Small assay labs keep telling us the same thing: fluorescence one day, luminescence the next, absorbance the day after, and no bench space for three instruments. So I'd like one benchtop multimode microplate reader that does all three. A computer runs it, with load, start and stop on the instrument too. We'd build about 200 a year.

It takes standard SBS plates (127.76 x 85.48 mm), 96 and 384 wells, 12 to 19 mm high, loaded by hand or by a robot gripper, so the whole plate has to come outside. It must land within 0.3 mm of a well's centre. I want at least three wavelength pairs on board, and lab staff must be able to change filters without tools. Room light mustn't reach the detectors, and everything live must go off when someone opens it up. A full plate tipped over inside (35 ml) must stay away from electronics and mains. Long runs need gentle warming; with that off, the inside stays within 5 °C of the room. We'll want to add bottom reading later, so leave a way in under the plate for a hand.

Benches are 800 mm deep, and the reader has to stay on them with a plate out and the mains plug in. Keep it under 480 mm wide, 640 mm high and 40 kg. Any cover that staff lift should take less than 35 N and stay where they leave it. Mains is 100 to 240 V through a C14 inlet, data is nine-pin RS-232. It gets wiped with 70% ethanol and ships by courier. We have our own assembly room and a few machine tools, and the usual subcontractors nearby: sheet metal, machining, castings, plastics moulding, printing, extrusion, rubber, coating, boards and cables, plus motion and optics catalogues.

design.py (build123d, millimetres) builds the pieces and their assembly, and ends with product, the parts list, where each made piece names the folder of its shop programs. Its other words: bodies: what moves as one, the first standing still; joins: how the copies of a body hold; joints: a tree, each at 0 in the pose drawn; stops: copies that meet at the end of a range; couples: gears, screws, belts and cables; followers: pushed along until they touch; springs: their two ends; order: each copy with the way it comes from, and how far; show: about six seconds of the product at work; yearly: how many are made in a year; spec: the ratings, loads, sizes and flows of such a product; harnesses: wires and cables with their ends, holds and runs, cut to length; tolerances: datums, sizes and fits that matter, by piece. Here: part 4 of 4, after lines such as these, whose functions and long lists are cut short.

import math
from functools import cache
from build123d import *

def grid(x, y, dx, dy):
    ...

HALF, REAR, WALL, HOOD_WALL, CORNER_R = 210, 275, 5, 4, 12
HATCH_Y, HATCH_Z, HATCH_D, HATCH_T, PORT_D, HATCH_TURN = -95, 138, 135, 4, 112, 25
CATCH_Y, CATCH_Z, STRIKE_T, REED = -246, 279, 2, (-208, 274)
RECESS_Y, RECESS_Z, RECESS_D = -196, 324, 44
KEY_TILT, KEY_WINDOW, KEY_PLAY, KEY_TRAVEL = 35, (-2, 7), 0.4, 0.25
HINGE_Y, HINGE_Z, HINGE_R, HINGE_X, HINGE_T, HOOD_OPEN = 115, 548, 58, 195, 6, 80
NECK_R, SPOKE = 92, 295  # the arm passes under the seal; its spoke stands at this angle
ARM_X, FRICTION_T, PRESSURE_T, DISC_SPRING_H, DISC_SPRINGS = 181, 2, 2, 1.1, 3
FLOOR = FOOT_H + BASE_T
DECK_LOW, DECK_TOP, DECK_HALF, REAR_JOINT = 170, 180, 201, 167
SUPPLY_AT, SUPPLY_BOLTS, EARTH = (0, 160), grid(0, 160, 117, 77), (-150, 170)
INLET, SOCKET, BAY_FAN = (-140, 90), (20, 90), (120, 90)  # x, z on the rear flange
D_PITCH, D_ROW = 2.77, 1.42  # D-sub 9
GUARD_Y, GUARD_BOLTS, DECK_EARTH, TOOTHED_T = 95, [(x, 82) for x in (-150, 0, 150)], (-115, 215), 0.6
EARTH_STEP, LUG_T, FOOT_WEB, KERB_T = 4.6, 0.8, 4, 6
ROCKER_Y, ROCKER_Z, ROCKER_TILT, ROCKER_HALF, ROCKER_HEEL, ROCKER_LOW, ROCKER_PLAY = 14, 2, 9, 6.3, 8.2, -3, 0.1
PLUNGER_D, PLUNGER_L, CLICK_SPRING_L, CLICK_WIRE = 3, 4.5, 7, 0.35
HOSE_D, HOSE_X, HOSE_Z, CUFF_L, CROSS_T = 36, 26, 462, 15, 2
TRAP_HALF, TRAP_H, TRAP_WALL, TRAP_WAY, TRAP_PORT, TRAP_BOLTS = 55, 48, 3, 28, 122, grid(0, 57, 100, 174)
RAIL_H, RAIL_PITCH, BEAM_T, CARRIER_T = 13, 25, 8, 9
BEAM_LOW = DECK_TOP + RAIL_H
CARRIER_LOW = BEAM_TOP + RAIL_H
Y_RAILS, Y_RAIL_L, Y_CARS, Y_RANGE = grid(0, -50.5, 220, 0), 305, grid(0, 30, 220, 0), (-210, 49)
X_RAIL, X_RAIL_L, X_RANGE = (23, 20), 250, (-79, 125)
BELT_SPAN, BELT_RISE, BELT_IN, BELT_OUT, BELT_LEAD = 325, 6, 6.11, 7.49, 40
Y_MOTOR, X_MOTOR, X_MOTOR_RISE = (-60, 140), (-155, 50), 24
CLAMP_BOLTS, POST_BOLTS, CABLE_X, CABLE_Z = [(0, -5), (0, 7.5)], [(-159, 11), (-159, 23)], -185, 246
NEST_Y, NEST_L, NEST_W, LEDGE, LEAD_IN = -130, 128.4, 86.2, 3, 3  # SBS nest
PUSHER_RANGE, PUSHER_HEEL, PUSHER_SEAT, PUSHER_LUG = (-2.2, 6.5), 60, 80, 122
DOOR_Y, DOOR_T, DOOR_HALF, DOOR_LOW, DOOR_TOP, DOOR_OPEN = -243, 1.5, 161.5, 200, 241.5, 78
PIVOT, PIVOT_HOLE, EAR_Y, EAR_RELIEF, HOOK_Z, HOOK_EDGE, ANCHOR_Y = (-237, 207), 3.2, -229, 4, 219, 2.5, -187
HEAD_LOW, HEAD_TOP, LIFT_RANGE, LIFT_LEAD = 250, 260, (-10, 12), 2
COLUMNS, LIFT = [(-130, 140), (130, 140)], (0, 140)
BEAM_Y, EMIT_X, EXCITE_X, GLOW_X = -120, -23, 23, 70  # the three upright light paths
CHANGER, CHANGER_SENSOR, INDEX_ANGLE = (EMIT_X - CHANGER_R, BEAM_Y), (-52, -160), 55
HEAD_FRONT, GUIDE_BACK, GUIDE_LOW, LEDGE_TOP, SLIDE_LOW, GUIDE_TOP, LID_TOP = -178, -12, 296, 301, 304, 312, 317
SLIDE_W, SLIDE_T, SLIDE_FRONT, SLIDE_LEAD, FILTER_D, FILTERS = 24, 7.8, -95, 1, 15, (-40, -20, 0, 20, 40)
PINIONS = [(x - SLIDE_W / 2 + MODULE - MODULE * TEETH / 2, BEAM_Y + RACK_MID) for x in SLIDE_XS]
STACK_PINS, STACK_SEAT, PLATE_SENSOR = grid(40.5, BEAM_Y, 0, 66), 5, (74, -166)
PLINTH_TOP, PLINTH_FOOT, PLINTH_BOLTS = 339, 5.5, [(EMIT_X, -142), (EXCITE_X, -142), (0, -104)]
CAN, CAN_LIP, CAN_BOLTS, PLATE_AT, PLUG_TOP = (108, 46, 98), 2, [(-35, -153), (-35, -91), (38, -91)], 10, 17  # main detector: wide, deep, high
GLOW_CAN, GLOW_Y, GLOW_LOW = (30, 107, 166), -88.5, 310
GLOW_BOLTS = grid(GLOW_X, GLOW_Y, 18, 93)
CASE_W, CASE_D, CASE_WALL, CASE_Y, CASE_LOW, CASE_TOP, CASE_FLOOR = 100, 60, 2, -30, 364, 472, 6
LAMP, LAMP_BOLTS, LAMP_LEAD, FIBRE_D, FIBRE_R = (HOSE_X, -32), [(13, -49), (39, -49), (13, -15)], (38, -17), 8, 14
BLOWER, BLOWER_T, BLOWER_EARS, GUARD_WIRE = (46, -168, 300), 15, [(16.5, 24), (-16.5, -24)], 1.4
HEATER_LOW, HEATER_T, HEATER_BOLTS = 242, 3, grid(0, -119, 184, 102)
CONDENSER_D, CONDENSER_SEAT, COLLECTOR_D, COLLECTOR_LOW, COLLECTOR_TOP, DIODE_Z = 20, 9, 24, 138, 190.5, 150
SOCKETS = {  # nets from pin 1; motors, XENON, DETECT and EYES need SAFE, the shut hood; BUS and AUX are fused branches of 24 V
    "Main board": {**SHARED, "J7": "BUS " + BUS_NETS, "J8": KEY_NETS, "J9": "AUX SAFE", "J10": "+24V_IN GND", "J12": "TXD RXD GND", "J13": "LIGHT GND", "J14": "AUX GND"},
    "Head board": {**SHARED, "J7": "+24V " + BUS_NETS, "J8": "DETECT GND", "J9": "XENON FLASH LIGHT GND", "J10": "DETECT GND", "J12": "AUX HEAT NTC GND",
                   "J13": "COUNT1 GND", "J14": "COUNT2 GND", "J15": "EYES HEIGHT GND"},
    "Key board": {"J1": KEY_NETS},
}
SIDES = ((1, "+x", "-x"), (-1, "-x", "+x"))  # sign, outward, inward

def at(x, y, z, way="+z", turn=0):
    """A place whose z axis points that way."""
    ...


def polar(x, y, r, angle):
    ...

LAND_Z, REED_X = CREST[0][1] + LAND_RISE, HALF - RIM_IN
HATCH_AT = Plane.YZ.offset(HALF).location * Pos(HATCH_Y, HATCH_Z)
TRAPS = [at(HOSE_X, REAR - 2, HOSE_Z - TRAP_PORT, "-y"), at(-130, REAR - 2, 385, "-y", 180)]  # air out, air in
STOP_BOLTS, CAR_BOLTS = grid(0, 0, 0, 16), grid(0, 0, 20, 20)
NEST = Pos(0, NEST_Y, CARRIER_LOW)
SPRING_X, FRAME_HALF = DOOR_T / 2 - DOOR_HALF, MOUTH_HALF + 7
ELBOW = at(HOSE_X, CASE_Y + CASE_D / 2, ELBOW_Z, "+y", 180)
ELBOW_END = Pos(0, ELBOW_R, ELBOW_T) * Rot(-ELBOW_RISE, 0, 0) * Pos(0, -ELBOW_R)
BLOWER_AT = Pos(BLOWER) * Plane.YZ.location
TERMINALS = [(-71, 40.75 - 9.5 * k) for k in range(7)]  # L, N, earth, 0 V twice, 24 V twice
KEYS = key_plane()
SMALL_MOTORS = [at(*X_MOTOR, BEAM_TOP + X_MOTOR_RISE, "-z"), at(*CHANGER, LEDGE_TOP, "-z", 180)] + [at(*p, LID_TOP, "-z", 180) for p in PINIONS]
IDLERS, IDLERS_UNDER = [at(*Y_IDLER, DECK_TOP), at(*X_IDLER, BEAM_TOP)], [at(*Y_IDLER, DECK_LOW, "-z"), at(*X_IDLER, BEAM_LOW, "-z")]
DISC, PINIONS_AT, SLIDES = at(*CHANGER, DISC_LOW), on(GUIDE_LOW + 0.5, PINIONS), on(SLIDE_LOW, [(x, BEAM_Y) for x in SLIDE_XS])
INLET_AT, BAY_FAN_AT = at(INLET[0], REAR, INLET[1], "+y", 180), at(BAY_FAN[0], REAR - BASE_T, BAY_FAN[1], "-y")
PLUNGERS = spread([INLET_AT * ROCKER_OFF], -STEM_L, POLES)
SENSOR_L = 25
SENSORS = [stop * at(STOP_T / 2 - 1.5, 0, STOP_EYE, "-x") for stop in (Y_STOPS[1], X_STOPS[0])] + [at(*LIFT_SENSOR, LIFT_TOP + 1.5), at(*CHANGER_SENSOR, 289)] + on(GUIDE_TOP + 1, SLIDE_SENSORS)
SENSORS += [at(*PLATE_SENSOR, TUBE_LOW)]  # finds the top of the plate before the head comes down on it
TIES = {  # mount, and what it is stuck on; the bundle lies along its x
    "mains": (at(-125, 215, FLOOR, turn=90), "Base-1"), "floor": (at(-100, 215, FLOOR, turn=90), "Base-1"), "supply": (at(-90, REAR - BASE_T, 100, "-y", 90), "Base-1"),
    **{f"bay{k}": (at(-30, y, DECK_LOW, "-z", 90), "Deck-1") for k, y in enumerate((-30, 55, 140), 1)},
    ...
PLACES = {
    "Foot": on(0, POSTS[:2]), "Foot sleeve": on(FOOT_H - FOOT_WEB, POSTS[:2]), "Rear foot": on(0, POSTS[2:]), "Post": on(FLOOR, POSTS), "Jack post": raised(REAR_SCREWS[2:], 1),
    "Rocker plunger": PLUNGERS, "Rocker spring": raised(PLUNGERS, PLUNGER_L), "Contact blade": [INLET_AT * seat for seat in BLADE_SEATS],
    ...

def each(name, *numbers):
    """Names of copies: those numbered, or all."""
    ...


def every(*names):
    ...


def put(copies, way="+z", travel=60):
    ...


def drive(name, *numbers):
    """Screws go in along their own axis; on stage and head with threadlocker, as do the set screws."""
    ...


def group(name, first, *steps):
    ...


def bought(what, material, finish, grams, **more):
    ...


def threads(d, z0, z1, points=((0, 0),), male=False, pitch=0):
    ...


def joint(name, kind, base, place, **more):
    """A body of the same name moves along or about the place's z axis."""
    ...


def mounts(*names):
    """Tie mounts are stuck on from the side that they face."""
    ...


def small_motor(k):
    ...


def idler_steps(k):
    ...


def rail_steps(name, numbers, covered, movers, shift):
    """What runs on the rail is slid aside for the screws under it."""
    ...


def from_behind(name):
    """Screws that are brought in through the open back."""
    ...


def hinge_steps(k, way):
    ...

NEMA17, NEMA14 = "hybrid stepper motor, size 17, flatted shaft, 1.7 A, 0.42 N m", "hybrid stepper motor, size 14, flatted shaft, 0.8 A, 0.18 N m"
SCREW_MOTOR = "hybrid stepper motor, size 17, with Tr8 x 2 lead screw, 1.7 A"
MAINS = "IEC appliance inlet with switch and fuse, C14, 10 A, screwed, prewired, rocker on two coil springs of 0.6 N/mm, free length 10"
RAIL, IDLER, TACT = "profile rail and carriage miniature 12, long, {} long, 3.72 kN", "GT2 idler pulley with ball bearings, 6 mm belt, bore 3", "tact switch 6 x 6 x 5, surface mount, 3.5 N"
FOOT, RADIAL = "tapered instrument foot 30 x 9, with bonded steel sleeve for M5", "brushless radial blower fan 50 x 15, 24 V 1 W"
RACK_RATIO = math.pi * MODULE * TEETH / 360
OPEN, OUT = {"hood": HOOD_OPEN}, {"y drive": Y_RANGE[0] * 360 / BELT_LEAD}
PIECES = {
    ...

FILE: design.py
    "Mains inlet": bought(MAINS, "PA6", "black plastic", 28), "Mains rocker": bought(MAINS, "PC", "black plastic", 1.5),
    "Rocker plunger": bought(MAINS, "PA6", "white plastic", 0.04), "Contact blade": bought(MAINS, "brass", "silver", 0.3),
    "Rocker spring": bought(MAINS, "stainless spring steel 301", "stainless steel", 0.06),  # its coils are drawn as a tube
    "Data socket": bought("D-sub 9 panel connector, solder cups", "zinc steel", "zinc steel", 7),
    "Bay fan": bought("brushless fan 60 x 25, 24 V 2 W", "PBT-GF30", "black plastic", 35), "Bay fan rotor": bought("brushless fan 60 x 25, 24 V 2 W", "PBT-GF30", "black plastic", 20),
    "Vent fan": bought("brushless fan 60 x 25, 24 V 4 W", "PBT-GF30", "black plastic", 45), "Vent fan rotor": bought("brushless fan 60 x 25, 24 V 4 W", "PBT-GF30", "black plastic", 25),
    "Head fan": bought(RADIAL, "PBT-GF30", "black plastic", 17), "Head fan rotor": bought(RADIAL, "PBT-GF30", "dark grey plastic", 10),
    "Fan guard": bought("wire finger guard for a 50 mm blower", "zinc steel", "chrome", 2),
    "Y motor": bought(NEMA17, "laminated steel", "black paint", 276, threads=threads(3, 0, -4.5, grid(0, 0, 31, 31))), "Y motor shaft": bought(NEMA17, "stainless steel 303", "ground steel", 6),
    "Small motor": bought(NEMA14, "laminated steel", "black paint", 165, threads=threads(3, 0, -4.5, grid(0, 0, 26, 26))), "Small motor shaft": bought(NEMA14, "stainless steel 303", "ground steel", 6),
    "Lift motor": bought(SCREW_MOTOR, "laminated steel", "black paint", 276, threads=threads(3, 0, -4.5, grid(0, 0, 31, 31))),
    "Lead screw": bought(SCREW_MOTOR, "stainless steel 304", "rolled steel", 51, threads=threads(8, 3, 150, male=True, pitch=LIFT_LEAD)),
    "Lift nut": bought("flanged lead screw nut Tr8 x 2", "brass", "brass", 14, threads=threads(8, -5, 10, pitch=LIFT_LEAD)),
    "Y rail": bought(RAIL.format(Y_RAIL_L), "bearing steel", "ground steel", 195), "X rail": bought(RAIL.format(X_RAIL_L), "bearing steel", "ground steel", 163),
    "Y carriage": bought(RAIL.format(Y_RAIL_L), "bearing steel", "ground steel", 54, threads=threads(3, RAIL_H, RAIL_H - 3.5, CAR_BOLTS)),
    "X carriage": bought(RAIL.format(X_RAIL_L), "bearing steel", "ground steel", 54, threads=threads(3, RAIL_H, RAIL_H - 3.5, CAR_BOLTS)),
    "Pulley": bought("timing pulley GT2, 20 teeth, 6 mm belt, bore 5", "aluminium 6061", "aluminium", 6, threads=[{"male": False, "d": 3, "pitch": 0.5, "from": [0, 2.5, 5], "to": [0, 8, 5]}]),
    "Idler": bought(IDLER, "aluminium 6061", "aluminium", 3), "Idler race": bought(IDLER, "bearing steel", "ground steel", 2),
    "Belt": bought("timing belt round-tooth 2 mm, 6 wide, endless, 690 long, 345 teeth", "rubber PU", "#e0701e plastic", 5, flexible=True),  # it runs with its clamp, but is drawn at rest
    "Guide shaft": bought("hardened ground guide shaft 16 h6 x 210, one end tapped M6", "hardened shaft steel", "ground steel", 328, threads=threads(6, 0, 16, pitch=1)),
    "Ball bush": bought("linear ball bush 16 x 28 x 70, long, 1230 N", "bearing steel", "ground steel", 145),
    "Home sensor": bought("reflective infrared sensor M6 x 25, 5 V, with lead", "stainless steel 303", "stainless steel", 5, threads=threads(6, 0, SENSOR_L, male=True)),
    "Photodiode": bought("silicon photodiode 5.8 x 5.8 in M12 barrel, 230 to 1000 nm, with coaxial lead", "stainless steel 303", "stainless steel", 14, threads=threads(12, -SENSOR_L, 0, male=True)),
    "Sensor nut": bought("thin sensor lock nut M6 x 0.75", "stainless steel 303", "stainless steel", 1.5, threads=threads(6, 0, 3.2)),
    "Photodiode nut": bought("thin sensor lock nut M12 x 1, 17 across flats", "stainless steel 303", "stainless steel", 4.4, threads=threads(12, 0, 4)),
    "Hood switch": bought("reed switch 23 x 14 x 6, 24 V 0.5 A, self-adhesive, with leads", "PBT-GF30", "black plastic", 3),
    "Flash lamp": bought("xenon flash lamp module 24 V 5 W, with reference photodiode", "aluminium", "aluminium", 170, threads=threads(3, 0, 8, LAMP_BOLTS)),
    "Light guide": bought("fused silica fibre light guide in a rigid 8 mm sheath, both tips at right angles", "stainless steel 304", "stainless steel", 24),
    "Photomultiplier": bought("photon-counting photomultiplier module, 5 V 0.5 W, shielded", "zinc steel", "nickel", 550),
    "Luminescence detector": bought("photon-counting photomultiplier module with light guide, 5 V 0.5 W, shielded", "zinc steel", "nickel", 600, threads=threads(4, 0, 7, GLOW_BOLTS)),
    "Heater mat": bought("silicone heater mat 200 x 30, 24 V 20 W, with thermistor and thermal fuse", "silicone", "#b5482a plastic", 14),
    "Lens": bought("singlet lens 12 mm, plano-convex, f 20 mm, fused silica", "glass", "clear", 0.7),
    "Condenser": bought("aspheric condenser lens 20 mm, f 18 mm, fused silica", "glass", "clear", 3.6),
    "Filter": bought("interference band-pass filter 15 x 3", "glass", "#3f8fb5 glass", 1.5),  # each filter and dichroic has a wavelength of its own
    "Dichroic mirror": bought("dichroic beam splitter 22 x 16 x 1", "glass", "clear", 0.8), "Fold mirror": bought("UV front-surface mirror 22 x 16 x 1", "glass", "chrome", 0.8),
    "Key switch": bought(TACT, "PA6", "black plastic", 0.2), "Key switch plunger": bought(TACT, "PA6", "black plastic", 0.04),
    "Tie mount": bought("self-adhesive cable tie mount 13 x 13", "PA6", "black plastic", 0.25),
    "Microplate": bought("96-well SBS microplate", "PS", "clear", 60),
}

BODIES = {
    "frame": [],
    "y drive": ["Y motor shaft-1", "Pulley-1", "Set screw-1"], "y idler": ["Idler-1"],
    "stage y": every("Beam", "Y carriage", "Beam screw", "X rail", "X rail screw", "Motor spacer", "X motor screw", "Cable post", "Cable post screw")
    + ["Small motor-1", "Belt-2", "Belt clamp-1", "Clamp pad-1", "Home sensor-2", "Sensor nut-2"] + each("Set screw", 6, 7) + each("Clamp screw", 1, 2) + each("Stop block", 3, 4) + each("Stop screw", 5, 6, 7, 8)
    + [f"Idler {part}-2" for part in ("race", "spacer", "screw", "washer", "nut")],
    "x drive": ["Small motor shaft-1", "Pulley-2", "Set screw-2"], "x idler": ["Idler-2"],
    "stage x": every("Carrier", "X carriage", "Carrier screw", "Pusher lid", "Pusher lid screw", "Pusher spring", "Door cam", "Cam screw")
    + ["Belt clamp-2", "Clamp pad-2"] + each("Set screw", 8, 9) + each("Clamp screw", 3, 4),
    "pusher": ["Pusher-1"], "plate": ["Microplate-1"], "door": ["Door-1"], "lift drive": ["Lead screw-1"],
    "head": every("Head base", "Lift nut", "Nut screw", "Bearing block", "Ball bush", "Block screw", "Cheek", "Cheek screw", "Cheek side screw", "Board tray", "Tray screw",
                  "Board spacer", "Board nut", "Head board", "Head board screw", "Heater plate", "Heater mat", "Heater spacer", "Heater screw", "Lens tube", "Lens", "Optics block", "Fold mirror",
                  "Fold mirror screw", "Slide guide", "Guide lid", "Guide screw", "Stack screw", "Changer motor screw", "Slide motor screw", "Flash lamp", "Photomultiplier",
                  "Luminescence detector", "Unit screw", "Head cover", "Head cover screw", "Head fan", "Head fan screw", "Fan guard", "Aperture", "Stack pin", "Diamond pin", "Detector plinth", "Plinth screw",
                  "Detector spacer", "Detector screw", "Light guide", "Lamp floor", "Lamp floor screw", "Lamp screw", "Lamp case", "Lamp lid", "Case rod", "Dome nut", "Hose elbow", "Elbow screw")
    + ["Mirror body-5"] + each("Small motor", 2, 3, 4) + each("Home sensor", 4, 5, 6, 7) + each("Sensor nut", 4, 5, 6, 7)
    + each("Set screw", 10, 11, 12, 13) + mounts("changer", "fan", "heater", "side", "top", "cheek")["put"],
    "changer": every("Changer disc", "Changer hub", "Index pin", "Dichroic mirror", "Thumb screw") + each("Mirror body", 1, 2, 3, 4) + ["Small motor shaft-2", "Set screw-3"],
    "emission drive": ["Small motor shaft-3", "Pinion-1", "Set screw-4"], "emission slide": ["Filter slide-1"] + each("Filter")[:5] + each("Filter ring")[:5],
    "excitation drive": ["Small motor shaft-4", "Pinion-2", "Set screw-5"], "excitation slide": ["Filter slide-2"] + each("Filter")[5:] + each("Filter ring")[5:],
    "hood": every("Hood", "Hood frame", "Hood arm", "Arm washer", "Arm screw", "Hood magnet", "Catch strike", "Indicator", "Key board", "Key cover", "Key board screw", "Key switch"),
    **{f"{name} key": [f"Key-{k}", f"Key switch plunger-{k}"] for k, name in enumerate(("load", "start", "stop"), 1)},
    "hatch": every("Hatch", "Hatch pad"), "rocker": every("Mains rocker", "Rocker spring"), "bay fan": ["Bay fan rotor-1"], "head fan": ["Head fan rotor-1"], "vent fan": ["Vent fan rotor-1"],
    **{f"plunger {k}": [f"Rocker plunger-{k}"] for k in (1, 2)},
}

JOINTS = [
    joint("y drive", "hinge", "frame", at(*Y_MOTOR, DECK_LOW), range=[v * 360 / BELT_LEAD for v in Y_RANGE]),
    joint("y idler", "hinge", "frame", IDLERS[0]),
    joint("stage y", "slide", "frame", at(*Y_CARS[0], BEAM_LOW, "+y"), range=Y_RANGE),
    joint("x drive", "hinge", "stage y", SMALL_MOTORS[0], range=[v * 360 / BELT_LEAD for v in X_RANGE]),
    joint("x idler", "hinge", "stage y", IDLERS_UNDER[1]),
    # The carrier passes the door only near the middle of its cross travel; the controller keeps it there
    joint("stage x", "slide", "stage y", at(0, X_RAIL[1], CARRIER_LOW, "+x"), range=X_RANGE),
    joint("pusher", "slide", "stage x", NEST * at(66.5, PUSHER_HEEL, 6, "+y"), range=PUSHER_RANGE),
    joint("plate", "slide", "stage x", NEST, range=[0, 20], comes_out=True, after=OUT, holds_by="hand"),  # it lies loose in the nest and lifts straight out
    joint("door", "hinge", "frame", at(0, *PIVOT, "+x"), range=[0, DOOR_OPEN]),
    joint("lift drive", "hinge", "frame", at(*LIFT, DECK_LOW, "-z"), range=[v * 360 / LIFT_LEAD for v in LIFT_RANGE]),
    # The controller stops the head 0.15 over the plate that the height sensor has found
    joint("head", "slide", "frame", at(*COLUMNS[0], HEAD_TOP), range=LIFT_RANGE),
    joint("changer", "hinge", "head", DISC),
    *[joint(f"{name} drive", "hinge", "head", place, range=[FILTERS[0] / RACK_RATIO, FILTERS[-1] / RACK_RATIO]) for name, place in zip(("emission", "excitation"), PINIONS_AT)],
    # The motors run the slides under the shut hood too; only drawing one out by hand, 180 mm, needs it open
    *[joint(f"{name} slide", "slide", "head", place * at(0, 0, 4, "+y"), range=[FILTERS[0], FILTERS[-1]], comes_out=True, after=OPEN) for name, place in zip(("emission", "excitation"), SLIDES)],
    joint("hood", "hinge", "frame", at(0, HINGE_Y, HINGE_Z, "-x"), range=[0, HOOD_OPEN], holds_by=["Friction washer-1", "Hood arm-1"]),
    # A key only rests on its plunger, with KEY_PLAY to the hood, but the two move as one body
    *[joint(f"{name} key", "slide", "hood", place * at(0, 0, 0, "-z"), range=[0, KEY_TRAVEL]) for name, place in zip(("load", "start", "stop"), PLACES["Key"])],
    joint("hatch", "hinge", "frame", HATCH_AT, range=[-HATCH_TURN, 0], holds_by=["Hatch pad-1", "Housing-1"]),  # at the end of its turn it pulls off
    joint("rocker", "hinge", "frame", INLET_AT * at(0, ROCKER_Y, ROCKER_Z, "+y"), range=[0, 2 * ROCKER_TILT], holds_by=["Rocker plunger-1", "Contact blade-1"]),
    *[joint(f"plunger {k}", "slide", "rocker", place, range=[0, 1]) for k, place in enumerate(PLUNGERS, 1)],
    joint("bay fan", "hinge", "frame", BAY_FAN_AT), joint("head fan", "hinge", "head", BLOWER_AT), joint("vent fan", "hinge", "frame", TRAPS[0]),
]

ORDER = [
    {"put": ["Base-1"]}, put("Front nut-1", "+y"), *[group(f"bracket {k}", f"Side bracket-{k}", put(f"Side nut-{k}", inward)) for k, (_, _, inward) in enumerate(SIDES, 1)],
    put(each("Bracket spacer")), put("@bracket 1"), put("@bracket 2"), drive("Bracket screw"), put(each("Bracket nut")),
    put(each("Post")), *[put(list(foot), "-z") for foot in zip(each("Foot"), each("Foot sleeve"))], put(each("Rear foot"), "-z"), drive("Foot screw"), put("Power supply-1"), drive("Supply screw"),
    put(every("Mains inlet", "Mains rocker", "Rocker spring", "Rocker plunger", "Contact blade"), "+y"), put("Data socket-1", "+y"), drive("Socket screw"), put(each("Jack post"), "+y"), put(each("Socket nut"), "-y", 30),
    drive("Earth stud"), *[put(f"{name}-{k}") for k in (1, 2, 3) for name in ("Toothed washer", "Earth nut")],  # the upper nuts are tightened once their rings lie under them
    put("Mains guard-1"), put(each("Toothed washer", 5, 6, 7), "-z"), drive("Guard screw"), put(each("Earth nut", 4, 5, 6)),
    put(["Bay fan-1", "Bay fan rotor-1"], "-y", 30), drive("Bay fan screw"), put(each("Fan nut")[:4], "-y", 20), mounts("mains", "floor"), mounts("supply"),
    group("y motor", ["Y motor-1", "Y motor shaft-1"], put("Pulley-1"), put("Set screw-1", "+y", 10)),
    group("x motor", small_motor(1), put("Pulley-2", "-z"), put("Set screw-2", "-y", 10)),
    *[group(f"clamp {k}", f"Belt clamp-{k}", put(f"Clamp pad-{k}", "-z", 10), put(each("Set screw", 2 * k + 4, 2 * k + 5), way, 10)) for k, way in ((1, "+x"), (2, "+y"))],
    group("beam", "Beam-1", put(each("Motor spacer")), put("@x motor"), *idler_steps(2), drive("X motor screw"), put("Cable post-1"), drive("Cable post screw")),
    group("carrier", "Carrier-1", put("Pusher-1"), put("Pusher spring-1"), put("Pusher lid-1"), drive("Pusher lid screw"), put("Door cam-1", "-x"), drive("Cam screw")),
    group("deck", "Deck-1", put(each("Rail pin")), put("Collector-1", "-z"), put("Condenser-1"), put("Photodiode-1", "-z"), put("Photodiode nut-1", "-z"),
          put("Deck seal-1", "-z"), mounts("bay1", "bay2", "bay3"), mounts("deck1", "deck2", "deck3", "deck4", "deck5"), put("Cable trough-1"), drive("Trough screw"),
          put("@y motor", "-z"), put(["Lift motor-1", "Lead screw-1"], "-z", 160), drive("Deck motor screw"), put(["Y rail-1", "Y carriage-1"]), put(["Y rail-2", "Y carriage-2"]),
          *rail_steps("Y rail screw", range(1, 13), (9, 10), ["Y carriage-1"], [0, -100, 0]),  # the left rail lies against its pins
          put(each("Stop block", 1, 2)), drive("Stop screw", 1, 2, 3, 4), put("Home sensor-1", "+y", 15), put("Sensor nut-1", "+y", 20),
          *idler_steps(1), put("@clamp 1"), put("@beam"), drive("Beam screw"), drive("Clamp screw", 1, 2),
          put(["X rail-1", "X carriage-1"]), *rail_steps("X rail screw", range(1, 11), (4, 5), ["X carriage-1"], [100, 0, 0]),
          put(each("Stop block", 3, 4)), drive("Stop screw", 5, 6, 7, 8), put("Home sensor-2", "-x", 15), put("Sensor nut-2", "-x", 20),
          *rail_steps("Y rail screw", range(13, 25), (21, 22, 23), BODIES["stage y"] + ["X carriage-1"], [0, -80, 0]),  # the beam lines up the right rail
          put("@clamp 2"), put("@carrier"), drive("Carrier screw"), drive("Clamp screw", 3, 4), put("Board kerb-1"), put("Main board-1"), drive("Main board screw")),
    put("@deck"), drive("Deck screw"), *[{"put": [copy], "path": [[0, 0, -15], [-150, -60, 0]]} for copy in ("Toothed washer-4", "Deck earth screw-1")], put("Microplate-1"),
    *[group(f"module {k}", f"Mirror body-{k}", put(glass)) for k, glass in enumerate(every("Dichroic mirror", "Fold mirror"), 1)],
    *[group(f"slide motor {k}", small_motor(k + 2), put(f"Pinion-{k}", "-z"), put(f"Set screw-{k + 3}", "+y", 10)) for k in (1, 2)],
    *[group(f"slide {k}", f"Filter slide-{k}", *[put(each(name)[5 * k - 5:5 * k]) for name in ("Filter", "Filter ring")]) for k in (1, 2)],
    group("guide lid", "Guide lid-1", put("@slide motor 1"), put("@slide motor 2"), drive("Slide motor screw"), put(each("Home sensor", 5, 6)), put(each("Sensor nut", 5, 6)), mounts("side")),
    group("changer", "Changer disc-1", put("Changer hub-1"), put("Index pin-1"), *[put(f"@module {k}") for k in (1, 2, 3, 4)], put(each("Thumb screw"))),
    group("guide", "Slide guide-1", put("Home sensor-4"), put("Sensor nut-4", "-z"), put(small_motor(2)), drive("Changer motor screw"), put("@changer", "-z"), put("Set screw-3", "+y", 10),
          put(each("Lens", 2, 3)), put("@slide 1"), put("@slide 2"), put("@guide lid"), drive("Guide screw")),
    group("heater", "Heater plate-1", put("Heater mat-1"), put(each("Heater spacer"))),
    group("board tray", "Board tray-1", put(each("Board spacer")), put("Head board-1"), drive("Head board screw"), put(each("Board nut"), "-z", 10)),
    group("lamp", "Lamp floor-1", put("Flash lamp-1"), drive("Lamp screw"), put(each("Case rod")), put("Lamp case-1", "+z", 120), put("Lamp lid-1"), put(each("Dome nut")),
          put("Hose elbow-1", "+y"), drive("Elbow screw")),
    group("head", "Head base-1", put(every("Lens tube", "Aperture")), put("Lens-1"), put("Home sensor-7"), put("Sensor nut-7"), put(every("Stack pin", "Diamond pin")),
          put(each("Ball bush")), put(each("Bearing block"), "+z", 90), drive("Block screw"), put(each("Set screw", 10, 11), "+y", 12), put(each("Set screw", 12, 13), "-y", 12), put(each("Cheek"), "+z", 90),
          drive("Cheek screw"), drive("Cheek side screw", 1, 2, 3, 4), drive("Cheek side screw", 5, 6, 7, 8), mounts("cheek"), put("Lift nut-1", "-z"), drive("Nut screw"),
          put("Optics block-1"), put("@module 5"), drive("Fold mirror screw"), put("@guide", "+z", 90), drive("Stack screw"),
          put("Light guide-1"), put("Detector plinth-1"), drive("Plinth screw"), put("Photomultiplier-1"), drive("Unit screw"), put("Head cover-1", "-y"), drive("Head cover screw"),
          put(each("Detector spacer")), put("Luminescence detector-1", "+z", 120), drive("Detector screw"), put("@heater", "-z"), drive("Heater screw"),
          put(["Head fan-1", "Head fan rotor-1"], "+x"), put("Fan guard-1", "+x"), drive("Head fan screw"), put("@board tray"), drive("Tray screw"),
          put("@lamp"), drive("Lamp floor screw", 1, 2), drive("Lamp floor screw", 3, 4), mounts("changer", "fan", "top"), mounts("heater")),
    put(each("Shaft foot")), put(each("Guide shaft")), put("@head", "+z", 120),  # the lead screw is turned by hand to take the nut
    *[{"put": [f"Shaft screw-{k}"], "path": [[0, 0, -50], [x, 0, 0]]} for k, (x, _) in enumerate(COLUMNS, 1)],  # only now, when the bushes have set the shafts' distance
    group("bridge", "Bridge-1", put(["Lift stop pin-1", "Home sensor-3"], "-z"), put("Sensor nut-3", "-z")),
    put("@bridge"), drive("Bridge screw"), put("Shipping screw-1"), mounts("bus", "lift"),
    group("door", "Door frame-1", put("Door pin-3", "-x"), put("Door spring-1", "-y"), put("Door seal-1", "-y"), put("Door-1", "-y"), put("Door pin-1", "+x"), put("Door pin-2", "-x")),
    group("shelf", "Shelf-1", put(each("Insert")[16:], "+y")),
    group("housing", "Housing-1", put(each("Insert", 1, 2), "-x"), put(each("Insert", 3, 4), "+x"), put(each("Insert", *range(5, 11)), "+y"), put(each("Insert", 11, 12), "-z"),
          put("Rim-1", "+y", 40), put("Catch magnet-1"), put("Hood seal-1", Rot(45, 0, 0)), put("Cover seal-1"), put("Hood switch-1", "-x"), mounts("wall1", "wall2", "reed1", "reed2", "reed3"),
          put("@shelf", "-y"), drive("Low shelf screw"), put("@door", "+y"), drive("Shelf screw")),
    put("@housing", "-y", 560), drive("Side screw", 1), drive("Side screw", 2), drive("Front screw"), drive("Heel screw"), *hinge_steps(1, "-x"), *hinge_steps(2, "+x"),
    group("key board", "Key board-1", *[put([f"Key switch-{k}", f"Key switch plunger-{k}"], KEYS) for k in (1, 2, 3)]),
    group("hood", "Hood-1", put("Hood frame-1", "-z", 120), put(["Hood magnet-1", "Catch strike-1"], "-z"),
          *[put(copy, KEYS * Rot(180, 0, 0), 30) for copy in (every("Key", "Indicator"), "@key board", "Key cover-1")], drive("Key board screw")),
    put("@hood", "+z", 200), *from_behind("Arm washer"), *from_behind("Arm screw"),
    group("top cover", "Top cover-1", put(each("Insert", 13, 14), "-x"), put(each("Insert", 15, 16), "+x")),
    put("@top cover", Rot(-22, 0, 0), 80), *from_behind("Top cover screw"),
    group("rear panel", "Rear panel-1", put(["Vent fan-1", "Vent fan rotor-1"], "-y"), drive("Vent fan screw"), put(each("Fan nut")[4:], "-y"), put(each("Light trap"), "-y"), drive("Trap screw"),
          put("Panel seal-1", "-y")),
    put("@rear panel", "+y", 80), drive("Panel screw"),
    group("hatch", "Hatch-1", put(each("Hatch pad"), "-x")), {**put("@hatch", "+x"), "turn": {"at": [HALF, HATCH_Y, HATCH_Z], "axis": [1, 0, 0], "angle": -HATCH_TURN}},
]


# ---- Wiring

def toward(way):
    return [round(v, 4) for v in Plane(at(0, 0, 0, way) if isinstance(way, str) else way).z_dir]


def end(copy, by, point, out, row, **more):
    return {"on": copy, "by": by, "at": list(point), "out": toward(out), "row": toward(row), **more}


def terminals(*numbers):
    pins = {str(k): [TERMINALS[n][0], SUPPLY_AT[1] + TERMINALS[n][1], FLOOR + 17] for k, n in enumerate(numbers, 1)}
    return end("Power supply-1", "fork M3.5", [sum(v) / len(v) for v in zip(*pins.values())], "-x", "+z", pins=pins)


def arm_tie(angle):
    return {"tie": "Hood arm-1", "at": [ARM_X - 2, *polar(HINGE_Y, HINGE_Z, NECK_R, angle)], "along": [0, *polar(0, 0, 1, angle + 90)]}


SERIAL_PINS = {str(pin): [SOCKET[0] + (3 - pin) * D_PITCH, REAR - 7, SOCKET[1] + D_ROW] for pin in (3, 2, 5)}  # TXD, RXD, GND: RS-232 terminal, for a null-modem cable
CABLES = {"RG174 coax": 2.8, "6x0.34 drag chain cable": 6, "8x0.05 flex cable": 3.8, "4x0.14 drag chain cable": 3.9, "3x0.05 drag chain cable": 2.9, "2x0.08 cable": 3}  # across
COAX, BUS_CABLE, KEY_CABLE, MOTOR_CABLE, SENSOR_CABLE, REED_CABLE = CABLES
LEADS = {  # the unit's end, its socket, wire size, amps
    "psu": (terminals(5, 4), "main_J10", "AWG18", 4),
    "y_motor": (end("Y motor-1", "lead", (Y_MOTOR[0], Y_MOTOR[1] + 21.15, 137), "+y", "+x"), "main_J1", "AWG24", 1.2),

    "lift_motor": (end("Lift motor-1", "lead", (LIFT[0], LIFT[1] + 21.15, 137), "+y", "+x"), "main_J5", "AWG24", 1.2),
    "bay_fan": (end("Bay fan-1", "lead", (BAY_FAN[0] - 30, 256, 110), "-x", "+y"), "main_J11", "AWG26", 0.1),
    "data": (end("Data socket-1", "solder", (SOCKET[0], REAR - 7, SOCKET[1]), "-y", "+x", pins=SERIAL_PINS), "main_J12", "AWG26", 0.01),
    "photodiode": (end("Photodiode-1", "lead", (EMIT_X, BEAM_Y, DIODE_Z - SENSOR_L), "-z", "+x"), "main_J13", COAX, 0.01),
    "vent_fan": (end("Vent fan-1", "lead", (TRAPS[0] * Pos(0, -30, 3)).position, "-z", "+y"), "main_J14", "AWG26", 0.2),
    "y_home": (end("Home sensor-1", "lead", (SENSORS[0] * Pos(0, 0, SENSOR_L)).position, "+y", "+x"), "main_J2", SENSOR_CABLE, 0.02),
    "x_motor": (end("Small motor-1", "lead", (X_MOTOR[0] - 17.5, X_MOTOR[1] + 5, 252), "-x", "+y"), "main_J3", MOTOR_CABLE, 0.8),
    "x_home": (end("Home sensor-2", "lead", (SENSORS[1] * Pos(0, 0, SENSOR_L)).position, "-x", "+y"), "main_J4", SENSOR_CABLE, 0.02),
    "lift_home": (end("Home sensor-3", "lead", (SENSORS[2] * Pos(0, 0, SENSOR_L)).position, "+z", "+y"), "main_J6", SENSOR_CABLE, 0.02),
    "head": ({"board": "Head board-1", "ref": "J7"}, "main_J7", BUS_CABLE, 2.1),
    "keys": ({"board": "Key board-1", "ref": "J1"}, "main_J8", KEY_CABLE, 0.03),
    "hood_switch": (end("Hood switch-1", "lead", (REED_X - 3, REED[0] + 11.5, REED[1]), "+y", "+z"), "main_J9", REED_CABLE, 0.001),
    "changer_motor": (end("Small motor-2", "lead", (CHANGER[0] - 8, CHANGER[1] + 17.5, 328), "+y", "+x"), "head_J1", "AWG26", 0.8),
    "changer_home": (end("Home sensor-4", "lead", (SENSORS[3] * Pos(0, 0, SENSOR_L)).position, "+z", "+x"), "head_J2", SENSOR_CABLE, 0.02),
    **{f"slide_motor{k}": (end(f"Small motor-{k + 2}", "lead", (x, y + 17.5, 344), "+y", "+x"), f"head_J{2 * k + 1}", "AWG26", 0.8) for k, (x, y) in enumerate(PINIONS, 1)},
    **{f"slide_home{k}": (end(f"Home sensor-{k + 4}", "lead", (SENSORS[k + 3] * Pos(0, 0, SENSOR_L)).position, "+z", "+x"), f"head_J{2 * k + 2}", SENSOR_CABLE, 0.02) for k in (1, 2)},
    "detector": (end("Photomultiplier-1", "lead", (PLATE_AT + 12, BEAM_Y, PLINTH_TOP + CAN[2] + PLUG_TOP), "+z", "+x"), "head_J8", "AWG26", 0.1),
    "lamp": (end("Flash lamp-1", "lead", (*LAMP_LEAD, CASE_LOW), "-z", "+x"), "head_J9", "AWG26", 0.25),
    "glow": (end("Luminescence detector-1", "lead", (GLOW_X - 6, GLOW_Y - 6, GLOW_LOW + GLOW_CAN[2] + 12), "-x", "+y"), "head_J10", "AWG26", 0.1),
    "detector_pulse": (end("Photomultiplier-1", "lead", (PLATE_AT + 6, BEAM_Y, PLINTH_TOP + CAN[2] + PLUG_TOP), "+z", "+x"), "head_J13", COAX, 0.05),
    "glow_pulse": (end("Luminescence detector-1", "lead", (GLOW_X - 6, GLOW_Y - 12, GLOW_LOW + GLOW_CAN[2] + 12), "-x", "+y"), "head_J14", COAX, 0.05),
    "height": (end("Home sensor-7", "lead", (SENSORS[6] * Pos(0, 0, SENSOR_L)).position, "+z", "+y"), "head_J15", SENSOR_CABLE, 0.02),
    "head_fan": (end("Head fan-1", "lead", (BLOWER_AT * Pos(17, -20, BLOWER_T)).position, "+x", "+z"), "head_J11", "AWG26", 0.05),
    "mat": (end("Heater mat-1", "lead", (100, -91, HEATER_LOW + HEATER_T + 0.75), "+x", "+y"), "head_J12", "AWG26 PTFE", 0.85),
}
HOLDS = {
    **{name: {"tie": f"Tie mount-{k}", "at": list((place * Pos(0, 0, 5.5)).position), "along": list(Plane(place).x_dir)} for k, (name, (place, _)) in enumerate(TIES.items(), 1)},
    "post": {"tie": "Cable post-1", "at": [CABLE_X, 17, CABLE_Z], "along": [0, 1, 0]}, "arm1": arm_tie(198), "arm2": arm_tie(238), "arm3": arm_tie(280),
    "fork": {"at": [-8, 45, 425], "along": [0, 0, -1]},
}
COLOURS = ("red", "blue", "green", "yellow", "white", "grey", "violet")


def harness(title, after, *runs):
    """Its ends, holds and wires follow from the names in its runs."""
    names = [name for run in runs for name in (run["via"] if isinstance(run, dict) else run) if isinstance(name, str)]
    ends, wires, cables = {}, [], []
    for name in filter(LEADS.__contains__, names):
        unit, socket, size, amps = LEADS[name]
        board, ref = socket.capitalize().split("_")[0] + " board", socket.split("_")[1]
        ends[name], ends[socket] = unit, {"board": f"{board}-1", "ref": ref, "keyed": "label"}
        if name == "lift_home":  # threaded through the bridge before it gets its plug
            ends[socket]["fitted_in_place"] = True
        nets = SOCKETS[board][ref].replace("BUS", "BUS>+24V").split()
        cores = [[net, str(k), pin, "black" if net == "GND" else COLOURS[k - 1], amps] for k, (net, pin) in enumerate(zip(nets, unit.get("pins", "12345678")), 1)]
        if size in CABLES:
            cables.append({"kind": size, "d": CABLES[size], "from": socket, "to": name, "cores": cores})
        else:
            wires += [[net, f"{socket}.{k}", f"{name}.{pin}", f"{size} {colour}", amps] for net, k, pin, colour, _ in cores]
    return {"name": title, "after": after, "ends": ends, "holds": {name: HOLDS[name] for name in names if name in HOLDS}, "runs": list(runs), "wires": wires, "cables": cables}


def lead(name, after, *via):
    """One unit's cable or twisted wires, straight to its socket."""
    run = [name, *via, LEADS[name][1]]
    return harness(name.replace("_", " ").capitalize() + " lead", after, run if LEADS[name][2] in CABLES else {"via": run, "cover": "twisted"})


def braided(*via):
    return {"via": list(via), "cover": "grey braid"}


ON_DECK, IN_BAY, ON_HEAD, ON_BRIDGE = "Main board screw-1", "Deck screw-1", *mounts("heater", "lift")["put"]
HARNESSES = [
    {"name": "Mains", "after": mounts("supply")["put"][0], "holds": {"mains": HOLDS["mains"]},
     "ends": {"inlet": end("Mains inlet-1", "spade 4.8", (INLET[0], REAR - 24, INLET[1] - 12), "-y", "+x", pitch=8), "psu": terminals(0, 1, 2),
              "earth": end("Earth stud-1", "ring M4", (*EARTH, FLOOR + EARTH_STEP - LUG_T), "+x", "+z"), "bond": end("Earth stud-1", "ring M4", (*EARTH, FLOOR + 2 * EARTH_STEP - LUG_T), "-y", "+z"),
              "deck": end("Deck earth screw-1", "ring M4", (*DECK_EARTH, DECK_LOW - TOOTHED_T), "+y", "-z", after="Deck earth screw-1")},
     "runs": [["inlet", 85, "mains", 60, "psu"], ["mains", 55, "earth"], ["mains", 110, "bond"], ["mains", 185, [-116, 245, 90], "deck"]],
     "wires": [["L", "inlet.1", "psu.1", "0.75 mm2 brown", 0.8], ["N", "inlet.3", "psu.2", "0.75 mm2 blue", 0.8],
               ["PE", "inlet.2", "earth.1", "0.75 mm2 green-yellow"], ["PE", "bond.1", "psu.3", "0.75 mm2 green-yellow"], ["PE", "bond.1", "deck.1", "0.75 mm2 green-yellow"]]},
    lead("psu", IN_BAY, 75, "floor", 120, "supply", 81), lead("bay_fan", IN_BAY, 81), lead("data", IN_BAY, 110),
    lead("y_motor", ON_DECK, 56), lead("lift_motor", ON_DECK, 56), lead("y_home", ON_DECK, 70), lead("photodiode", ON_DECK, 125, "bay1", 87, "bay2", 85, "bay3", 125),
    harness("Stage", ON_DECK, ["x_motor", 50, "post"], ["x_home", 100, [-160, 27, 230], [-180, 42, 240], "post"],
            ["post", 245, [CABLE_X, -95, CABLE_Z], [CABLE_X, -125, 215], [CABLE_X, -95, 186], "deck1", 85, "deck2", 85, "deck3", 125, "deck4"],
            ["deck4", 90, "main_J3"], ["deck4", 110, "main_J4"]),
    harness("Changer", ON_HEAD, ["changer_home", 60, "changer", 78, "side", 95, [-64, -2, 345], "head_J2"], ["changer_motor", 60, "side", 100, [-72, -2, 345], "head_J1"]),
    *[lead(f"slide_{unit}{k}", ON_HEAD, 65) for unit in ("motor", "home") for k in (1, 2)],
    harness("Detectors", ON_HEAD, *[braided(*via) for via in (("detector", 100, "top"), ("detector_pulse", 100, "top"), ("glow", 100, "top"), ("glow_pulse", 105, "top"), ("top", 135, [-8, 20, 478], "fork"))],
            ["fork", 105, [0, 38, 372], "head_J8"], ["fork", 120, [5, 48, 372], "head_J10"], ["fork", 80, "head_J13"], ["fork", 85, "head_J14"]),
    lead("lamp", ON_HEAD, 60),
    harness("Head front", ON_HEAD, ["head_fan", 55, "fan", 125, [93, -66, 290], "cheek", 80, "head_J11"], ["height", 65, [85, -160, 280], "fan"], ["cheek", 95, "head_J15"]),
    lead("mat", ON_HEAD, 90, [115, -85, 256], "heater", 145, [118, 15, 320], [105, 26, 362]),
    lead("lift_home", ON_BRIDGE, 90, [-103, 140, 422], "lift", 270, [-25, 180, 370]), harness("Head bus", ON_BRIDGE, ["head", 135, [77, 80, 415], "bus", 255, [77, 200, 350], "main_J7"]),
    harness("Hood", "Arm screw-4", ["keys", 125, [156, -20, 530], [168, 14, 533], "arm1", 66, "arm2", 69, "arm3", 222, [180, 190, 495], [190, 230, 480], "wall1", 120, "wall2", 150, "deck5"],
            ["hood_switch", 83, "reed1", 130, "reed2", 140, "reed3", 100, "wall2"], ["deck5", 86, "main_J8"], ["deck5", 76, "main_J9"]),
    lead("vent_fan", "Top cover screw-4", 145),
    {"name": "Air hose", "runs": [["elbow", 220, "trap"]], "cables": [{"kind": "black wire-wound air hose", "d": HOSE_D, "from": "elbow", "to": "trap"}],  # screwed into its cuffs through the open hood
     "ends": {"elbow": end("Hose elbow-1", "fitting", (ELBOW * ELBOW_END * Pos(0, 0, CROSS_T)).position, ELBOW * ELBOW_END, "+x"), "trap": end("Light trap-1", "fitting", (TRAPS[0] * Pos(0, TRAP_PORT, TRAP_H + CROSS_T)).position, "-y", "+x")}},
]


# ---- Use

def act(name, joint_name, grip, place, by, *curve):
    return {"act": name, "joint": joint_name, "from": curve[0][0], "to": curve[-1][0], "grip": grip, "at": list(place.position), "hold": "Base-1", "by": by, "curve": curve, "source": "worked"}


CLICK = (0, 0), (0.12, 3.5), (0.2, 2), (KEY_TRAVEL, 4)
ACTS = [
    act("switch on", "rocker", "Mains rocker-1", INLET_AT * Pos(6.5, 14, 6), each("Rocker spring") + [[f"Rocker plunger-{k}", f"Contact blade-{k}"] for k in (1, 2)],
        (0, 0), (0.5, 4.7), (6.5, 4.3), (ROCKER_TILT, 1.1), (11.5, -1.8), (17.5, -2.3), (2 * ROCKER_TILT, 3)),
    act("key press", "load key", "Key-1", PLACES["Key"][0] * Pos(0, 0, 0.8), ["a bought snap dome"], *CLICK),
    act("plate in nest", "plate", "Microplate-1", NEST * Pos(0, -41, 13), [["Microplate-1", "Carrier-1"]], (20, -0.6), (6, -0.6), (5, 0.2), (1, -0.4), (0, 1)),
    act("start key press", "start key", "Key-2", PLACES["Key"][1] * Pos(0, 0, 0.8), ["a bought snap dome"], *CLICK),
    act("door", "hood", "Hood-1", Pos(HALF - 7, RECESS_Y, RECESS_Z), [["Friction washer-1", "Hood arm-1"], ["Friction washer-2", "Hood arm-2"], "bought disc springs", "Catch magnet-1"],
        (0, 0), (1, 27), (30, 28), (60, 26), (HOOD_OPEN, 23)),
    act("drawer", "emission slide", "Filter slide-1", SLIDES[0] * Pos(0, SLIDE_FRONT + 12, 3), [["Filter slide-1", "Slide guide-1"], "the idle motor's detent torque"], (0, 0), (-1, 3), (FILTERS[0], 2)),
    act("twist the hatch open", "hatch", "Hatch-1", HATCH_AT * Pos(44, 0, -1), [[pad, "Housing-1"] for pad in each("Hatch pad")], (0, 0), (-1, 600), (-5, 500), (-HATCH_TURN, 500)),
]

product = {
    "name": "Multimode microplate reader", "yearly": 200, "pieces": PIECES, "bodies": BODIES, "joints": JOINTS, "order": ORDER, "harnesses": HARNESSES,
    "joins": [
        *[[insert, cover, "overmould"] for insert, cover in zip(each("Insert"), ["Housing-1"] * 12 + ["Top cover-1"] * 4 + ["Shelf-1"] * 9)],
        *[[copy, "Housing-1", "glue"] for copy in ("Rim-1", "Door frame-1")], *[[copy, "Hood-1", "glue"] for copy in ("Hood frame-1", "Indicator-1", "Key cover-1")],
        *[[copy, "Hood frame-1", "glue"] for copy in ("Hood magnet-1", "Catch strike-1")],
        *[[pad, "Hatch-1", "glue"] for pad in each("Hatch pad")], *[[trap, "Rear panel-1", "glue"] for trap in each("Light trap")],
        ["Hood seal-1", "Rim-1", "glue"], ["Cover seal-1", "Rim-1", "glue"], ["Panel seal-1", "Rear panel-1", "glue"], ["Light guide-1", "Guide lid-1", "glue"],
        ["Lift stop pin-1", "Bridge-1", "press"], *[["Bridge-1", shaft, "clamp"] for shaft in each("Guide shaft")],
        ["Catch magnet-1", "Rim-1", "glue"], ["Door seal-1", "Door frame-1", "glue"], ["Board kerb-1", "Deck-1", "glue"], ["Condenser-1", "Collector-1", "glue"],
        *[[copy, "Deck-1", "press"] for copy in every("Collector", "Rail pin")], *[[copy, "Head base-1", "press"] for copy in every("Aperture", "Stack pin", "Diamond pin")],
        ["Hood switch-1", "Rim-1", "glue"], ["Deck seal-1", "Deck-1", "glue"], ["Heater mat-1", "Heater plate-1", "glue"],
        ["Lens-1", "Lens tube-1", "glue"], ["Lens-2", "Slide guide-1", "glue"], ["Lens-3", "Slide guide-1", "glue"],
        *[[glass, body, "glue"] for glass, body in zip(every("Dichroic mirror", "Fold mirror"), each("Mirror body"))],
        *[[ring, f"Filter slide-{k // len(FILTERS) + 1}", "press"] for k, ring in enumerate(each("Filter ring"))],  # rubber rings, pushed in by hand and held by their squeeze
        ["Lens tube-1", "Head base-1", "press"], ["Changer hub-1", "Changer disc-1", "press"], ["Index pin-1", "Changer disc-1", "press"],
        *[[f"Hood stop pin-{k}", f"Hinge plate-{k}", "press"] for k in (1, 2)], *[[pin, "Door frame-1", "glue"] for pin in each("Door pin")],
        *[[mount, host, "glue"] for mount, (_, host) in zip(each("Tie mount"), TIES.values())],
        *[[nut, sheet, "crimp"] for nut, sheet in zip(every("Side nut", "Front nut"), every("Side bracket", "Base"))],  # clinched: the sheet flows into a groove under the nut's knurl
        *[[switch, "Key board-1", "solder"] for switch in each("Key switch")],
    ],
    "stops": [{"joint": name, "at": value, "between": pair} for name, value, *pair in (
        ("stage y", Y_RANGE[0], "Beam-1", "Stop block-1"), ("stage y", Y_RANGE[1], "Beam-1", "Stop block-2"),
        ("stage x", X_RANGE[0], "Carrier-1", "Stop block-3"), ("stage x", X_RANGE[1], "Carrier-1", "Stop block-4"),
        ("head", LIFT_RANGE[0], "Head base-1", "Shaft foot-1"), ("head", LIFT_RANGE[1], "Bearing block-2", "Lift stop pin-1"),
        ("plate", 0, "Microplate-1", "Carrier-1"), ("door", 0, "Door-1", "Door seal-1"), ("hood", 0, "Hood frame-1", "Hood seal-1"), ("hood", HOOD_OPEN, "Hood arm-1", "Hood stop pin-1"),
        ("hatch", 0, "Hatch-1", "Housing-1"), ("hatch", -HATCH_TURN, "Hatch-1", "Housing-1"),
        ("rocker", 0, "Mains rocker-1", "Mains inlet-1"), ("rocker", 2 * ROCKER_TILT, "Mains rocker-1", "Mains inlet-1"))],
    "couples": [
        {"follows": "stage y", "drive": "y drive", "ratio": BELT_LEAD / 360, "between": ["Belt clamp-1", "Pulley-1"], "belt": "Belt-1"},
        {"follows": "y idler", "drive": "y drive", "between": ["Idler-1", "Pulley-1"], "belt": "Belt-1"},
        {"follows": "stage x", "drive": "x drive", "ratio": BELT_LEAD / 360, "between": ["Belt clamp-2", "Pulley-2"], "belt": "Belt-2"},
        {"follows": "x idler", "drive": "x drive", "between": ["Idler-2", "Pulley-2"], "belt": "Belt-2"},
        {"follows": "head", "drive": "lift drive", "ratio": LIFT_LEAD / 360, "between": ["Lift nut-1", "Lead screw-1"]},
        {"follows": "emission slide", "drive": "emission drive", "ratio": RACK_RATIO, "between": ["Filter slide-1", "Pinion-1"]},
        {"follows": "excitation slide", "drive": "excitation drive", "ratio": RACK_RATIO, "between": ["Filter slide-2", "Pinion-2"]},
    ],
    "followers": [{"joint": "door", "between": ["Door-1", "Door cam-1", "Door seal-1"], "toward": -1}, {"joint": "pusher", "between": ["Pusher-1", "Microplate-1", "Door frame-1"], "toward": -1},
                  *[{"joint": f"plunger {k}", "between": [f"Rocker plunger-{k}", f"Contact blade-{k}"], "toward": -1} for k in (1, 2)]],
    "springs": [
        {"copy": "Door spring-1", "from": ["door", [SPRING_X, EAR_Y, HOOK_Z]], "to": ["frame", [SPRING_X, ANCHOR_Y, HOOK_Z]]},
        {"copy": "Pusher spring-1", "from": ["pusher", [58.5, NEST_Y + PUSHER_HEEL, CARRIER_LOW + 6]], "to": ["stage x", [58.5, NEST_Y + PUSHER_SEAT, CARRIER_LOW + 6]]},
        *[{"copy": f"Rocker spring-{k}", "from": [f"plunger {k}", list(place.position)], "to": ["rocker", list((place * Pos(0, 0, CLICK_SPRING_L)).position)]}
          for k, place in enumerate(PLACES["Rocker spring"], 1)],
    ],
    "tolerances": {name: {"features": [{"at": [*pin, z], "position": 0.05} for pin in STACK_PINS]}  # the diamond pin takes up 0.09 between the two holes
                   for name, z in (("Head base", 5), ("Slide guide", SLIDE_LOW), ("Guide lid", 2.5))},
    "spec": {
        "size": [428, 649, 577], "grams": 34000, "volts": 230, "watts": 150,  # the supply's rating; all loads together draw about 80 W
        "hot": {"Heater mat-1": 55}, "wetted": ["Microplate-1"], "meets": ["water"], "range_c": [15, 45], "acts": ACTS,
        "mates": [["Carrier-1", "SBS nest"], ["Microplate-1", "SBS plate"], ["Microplate-1", "wells 96"]],
    },
    "show": [
        {"move": {"load key": KEY_TRAVEL}, "seconds": 0.2}, {"move": {"load key": 0, **OUT}, "seconds": 1.4}, {"move": {"y drive": 0}, "seconds": 1.2},
        {"move": OPEN, "seconds": 1.2}, {"move": {"changer": 90, "emission drive": 20 / RACK_RATIO, "excitation drive": -20 / RACK_RATIO, "lift drive": -900}, "seconds": 0.8},
        {"move": {"x drive": -54 * 360 / BELT_LEAD}, "seconds": 0.6}, {"move": {"hood": 0}, "seconds": 1}, {"light": True, "seconds": 0.5},
    ],
}
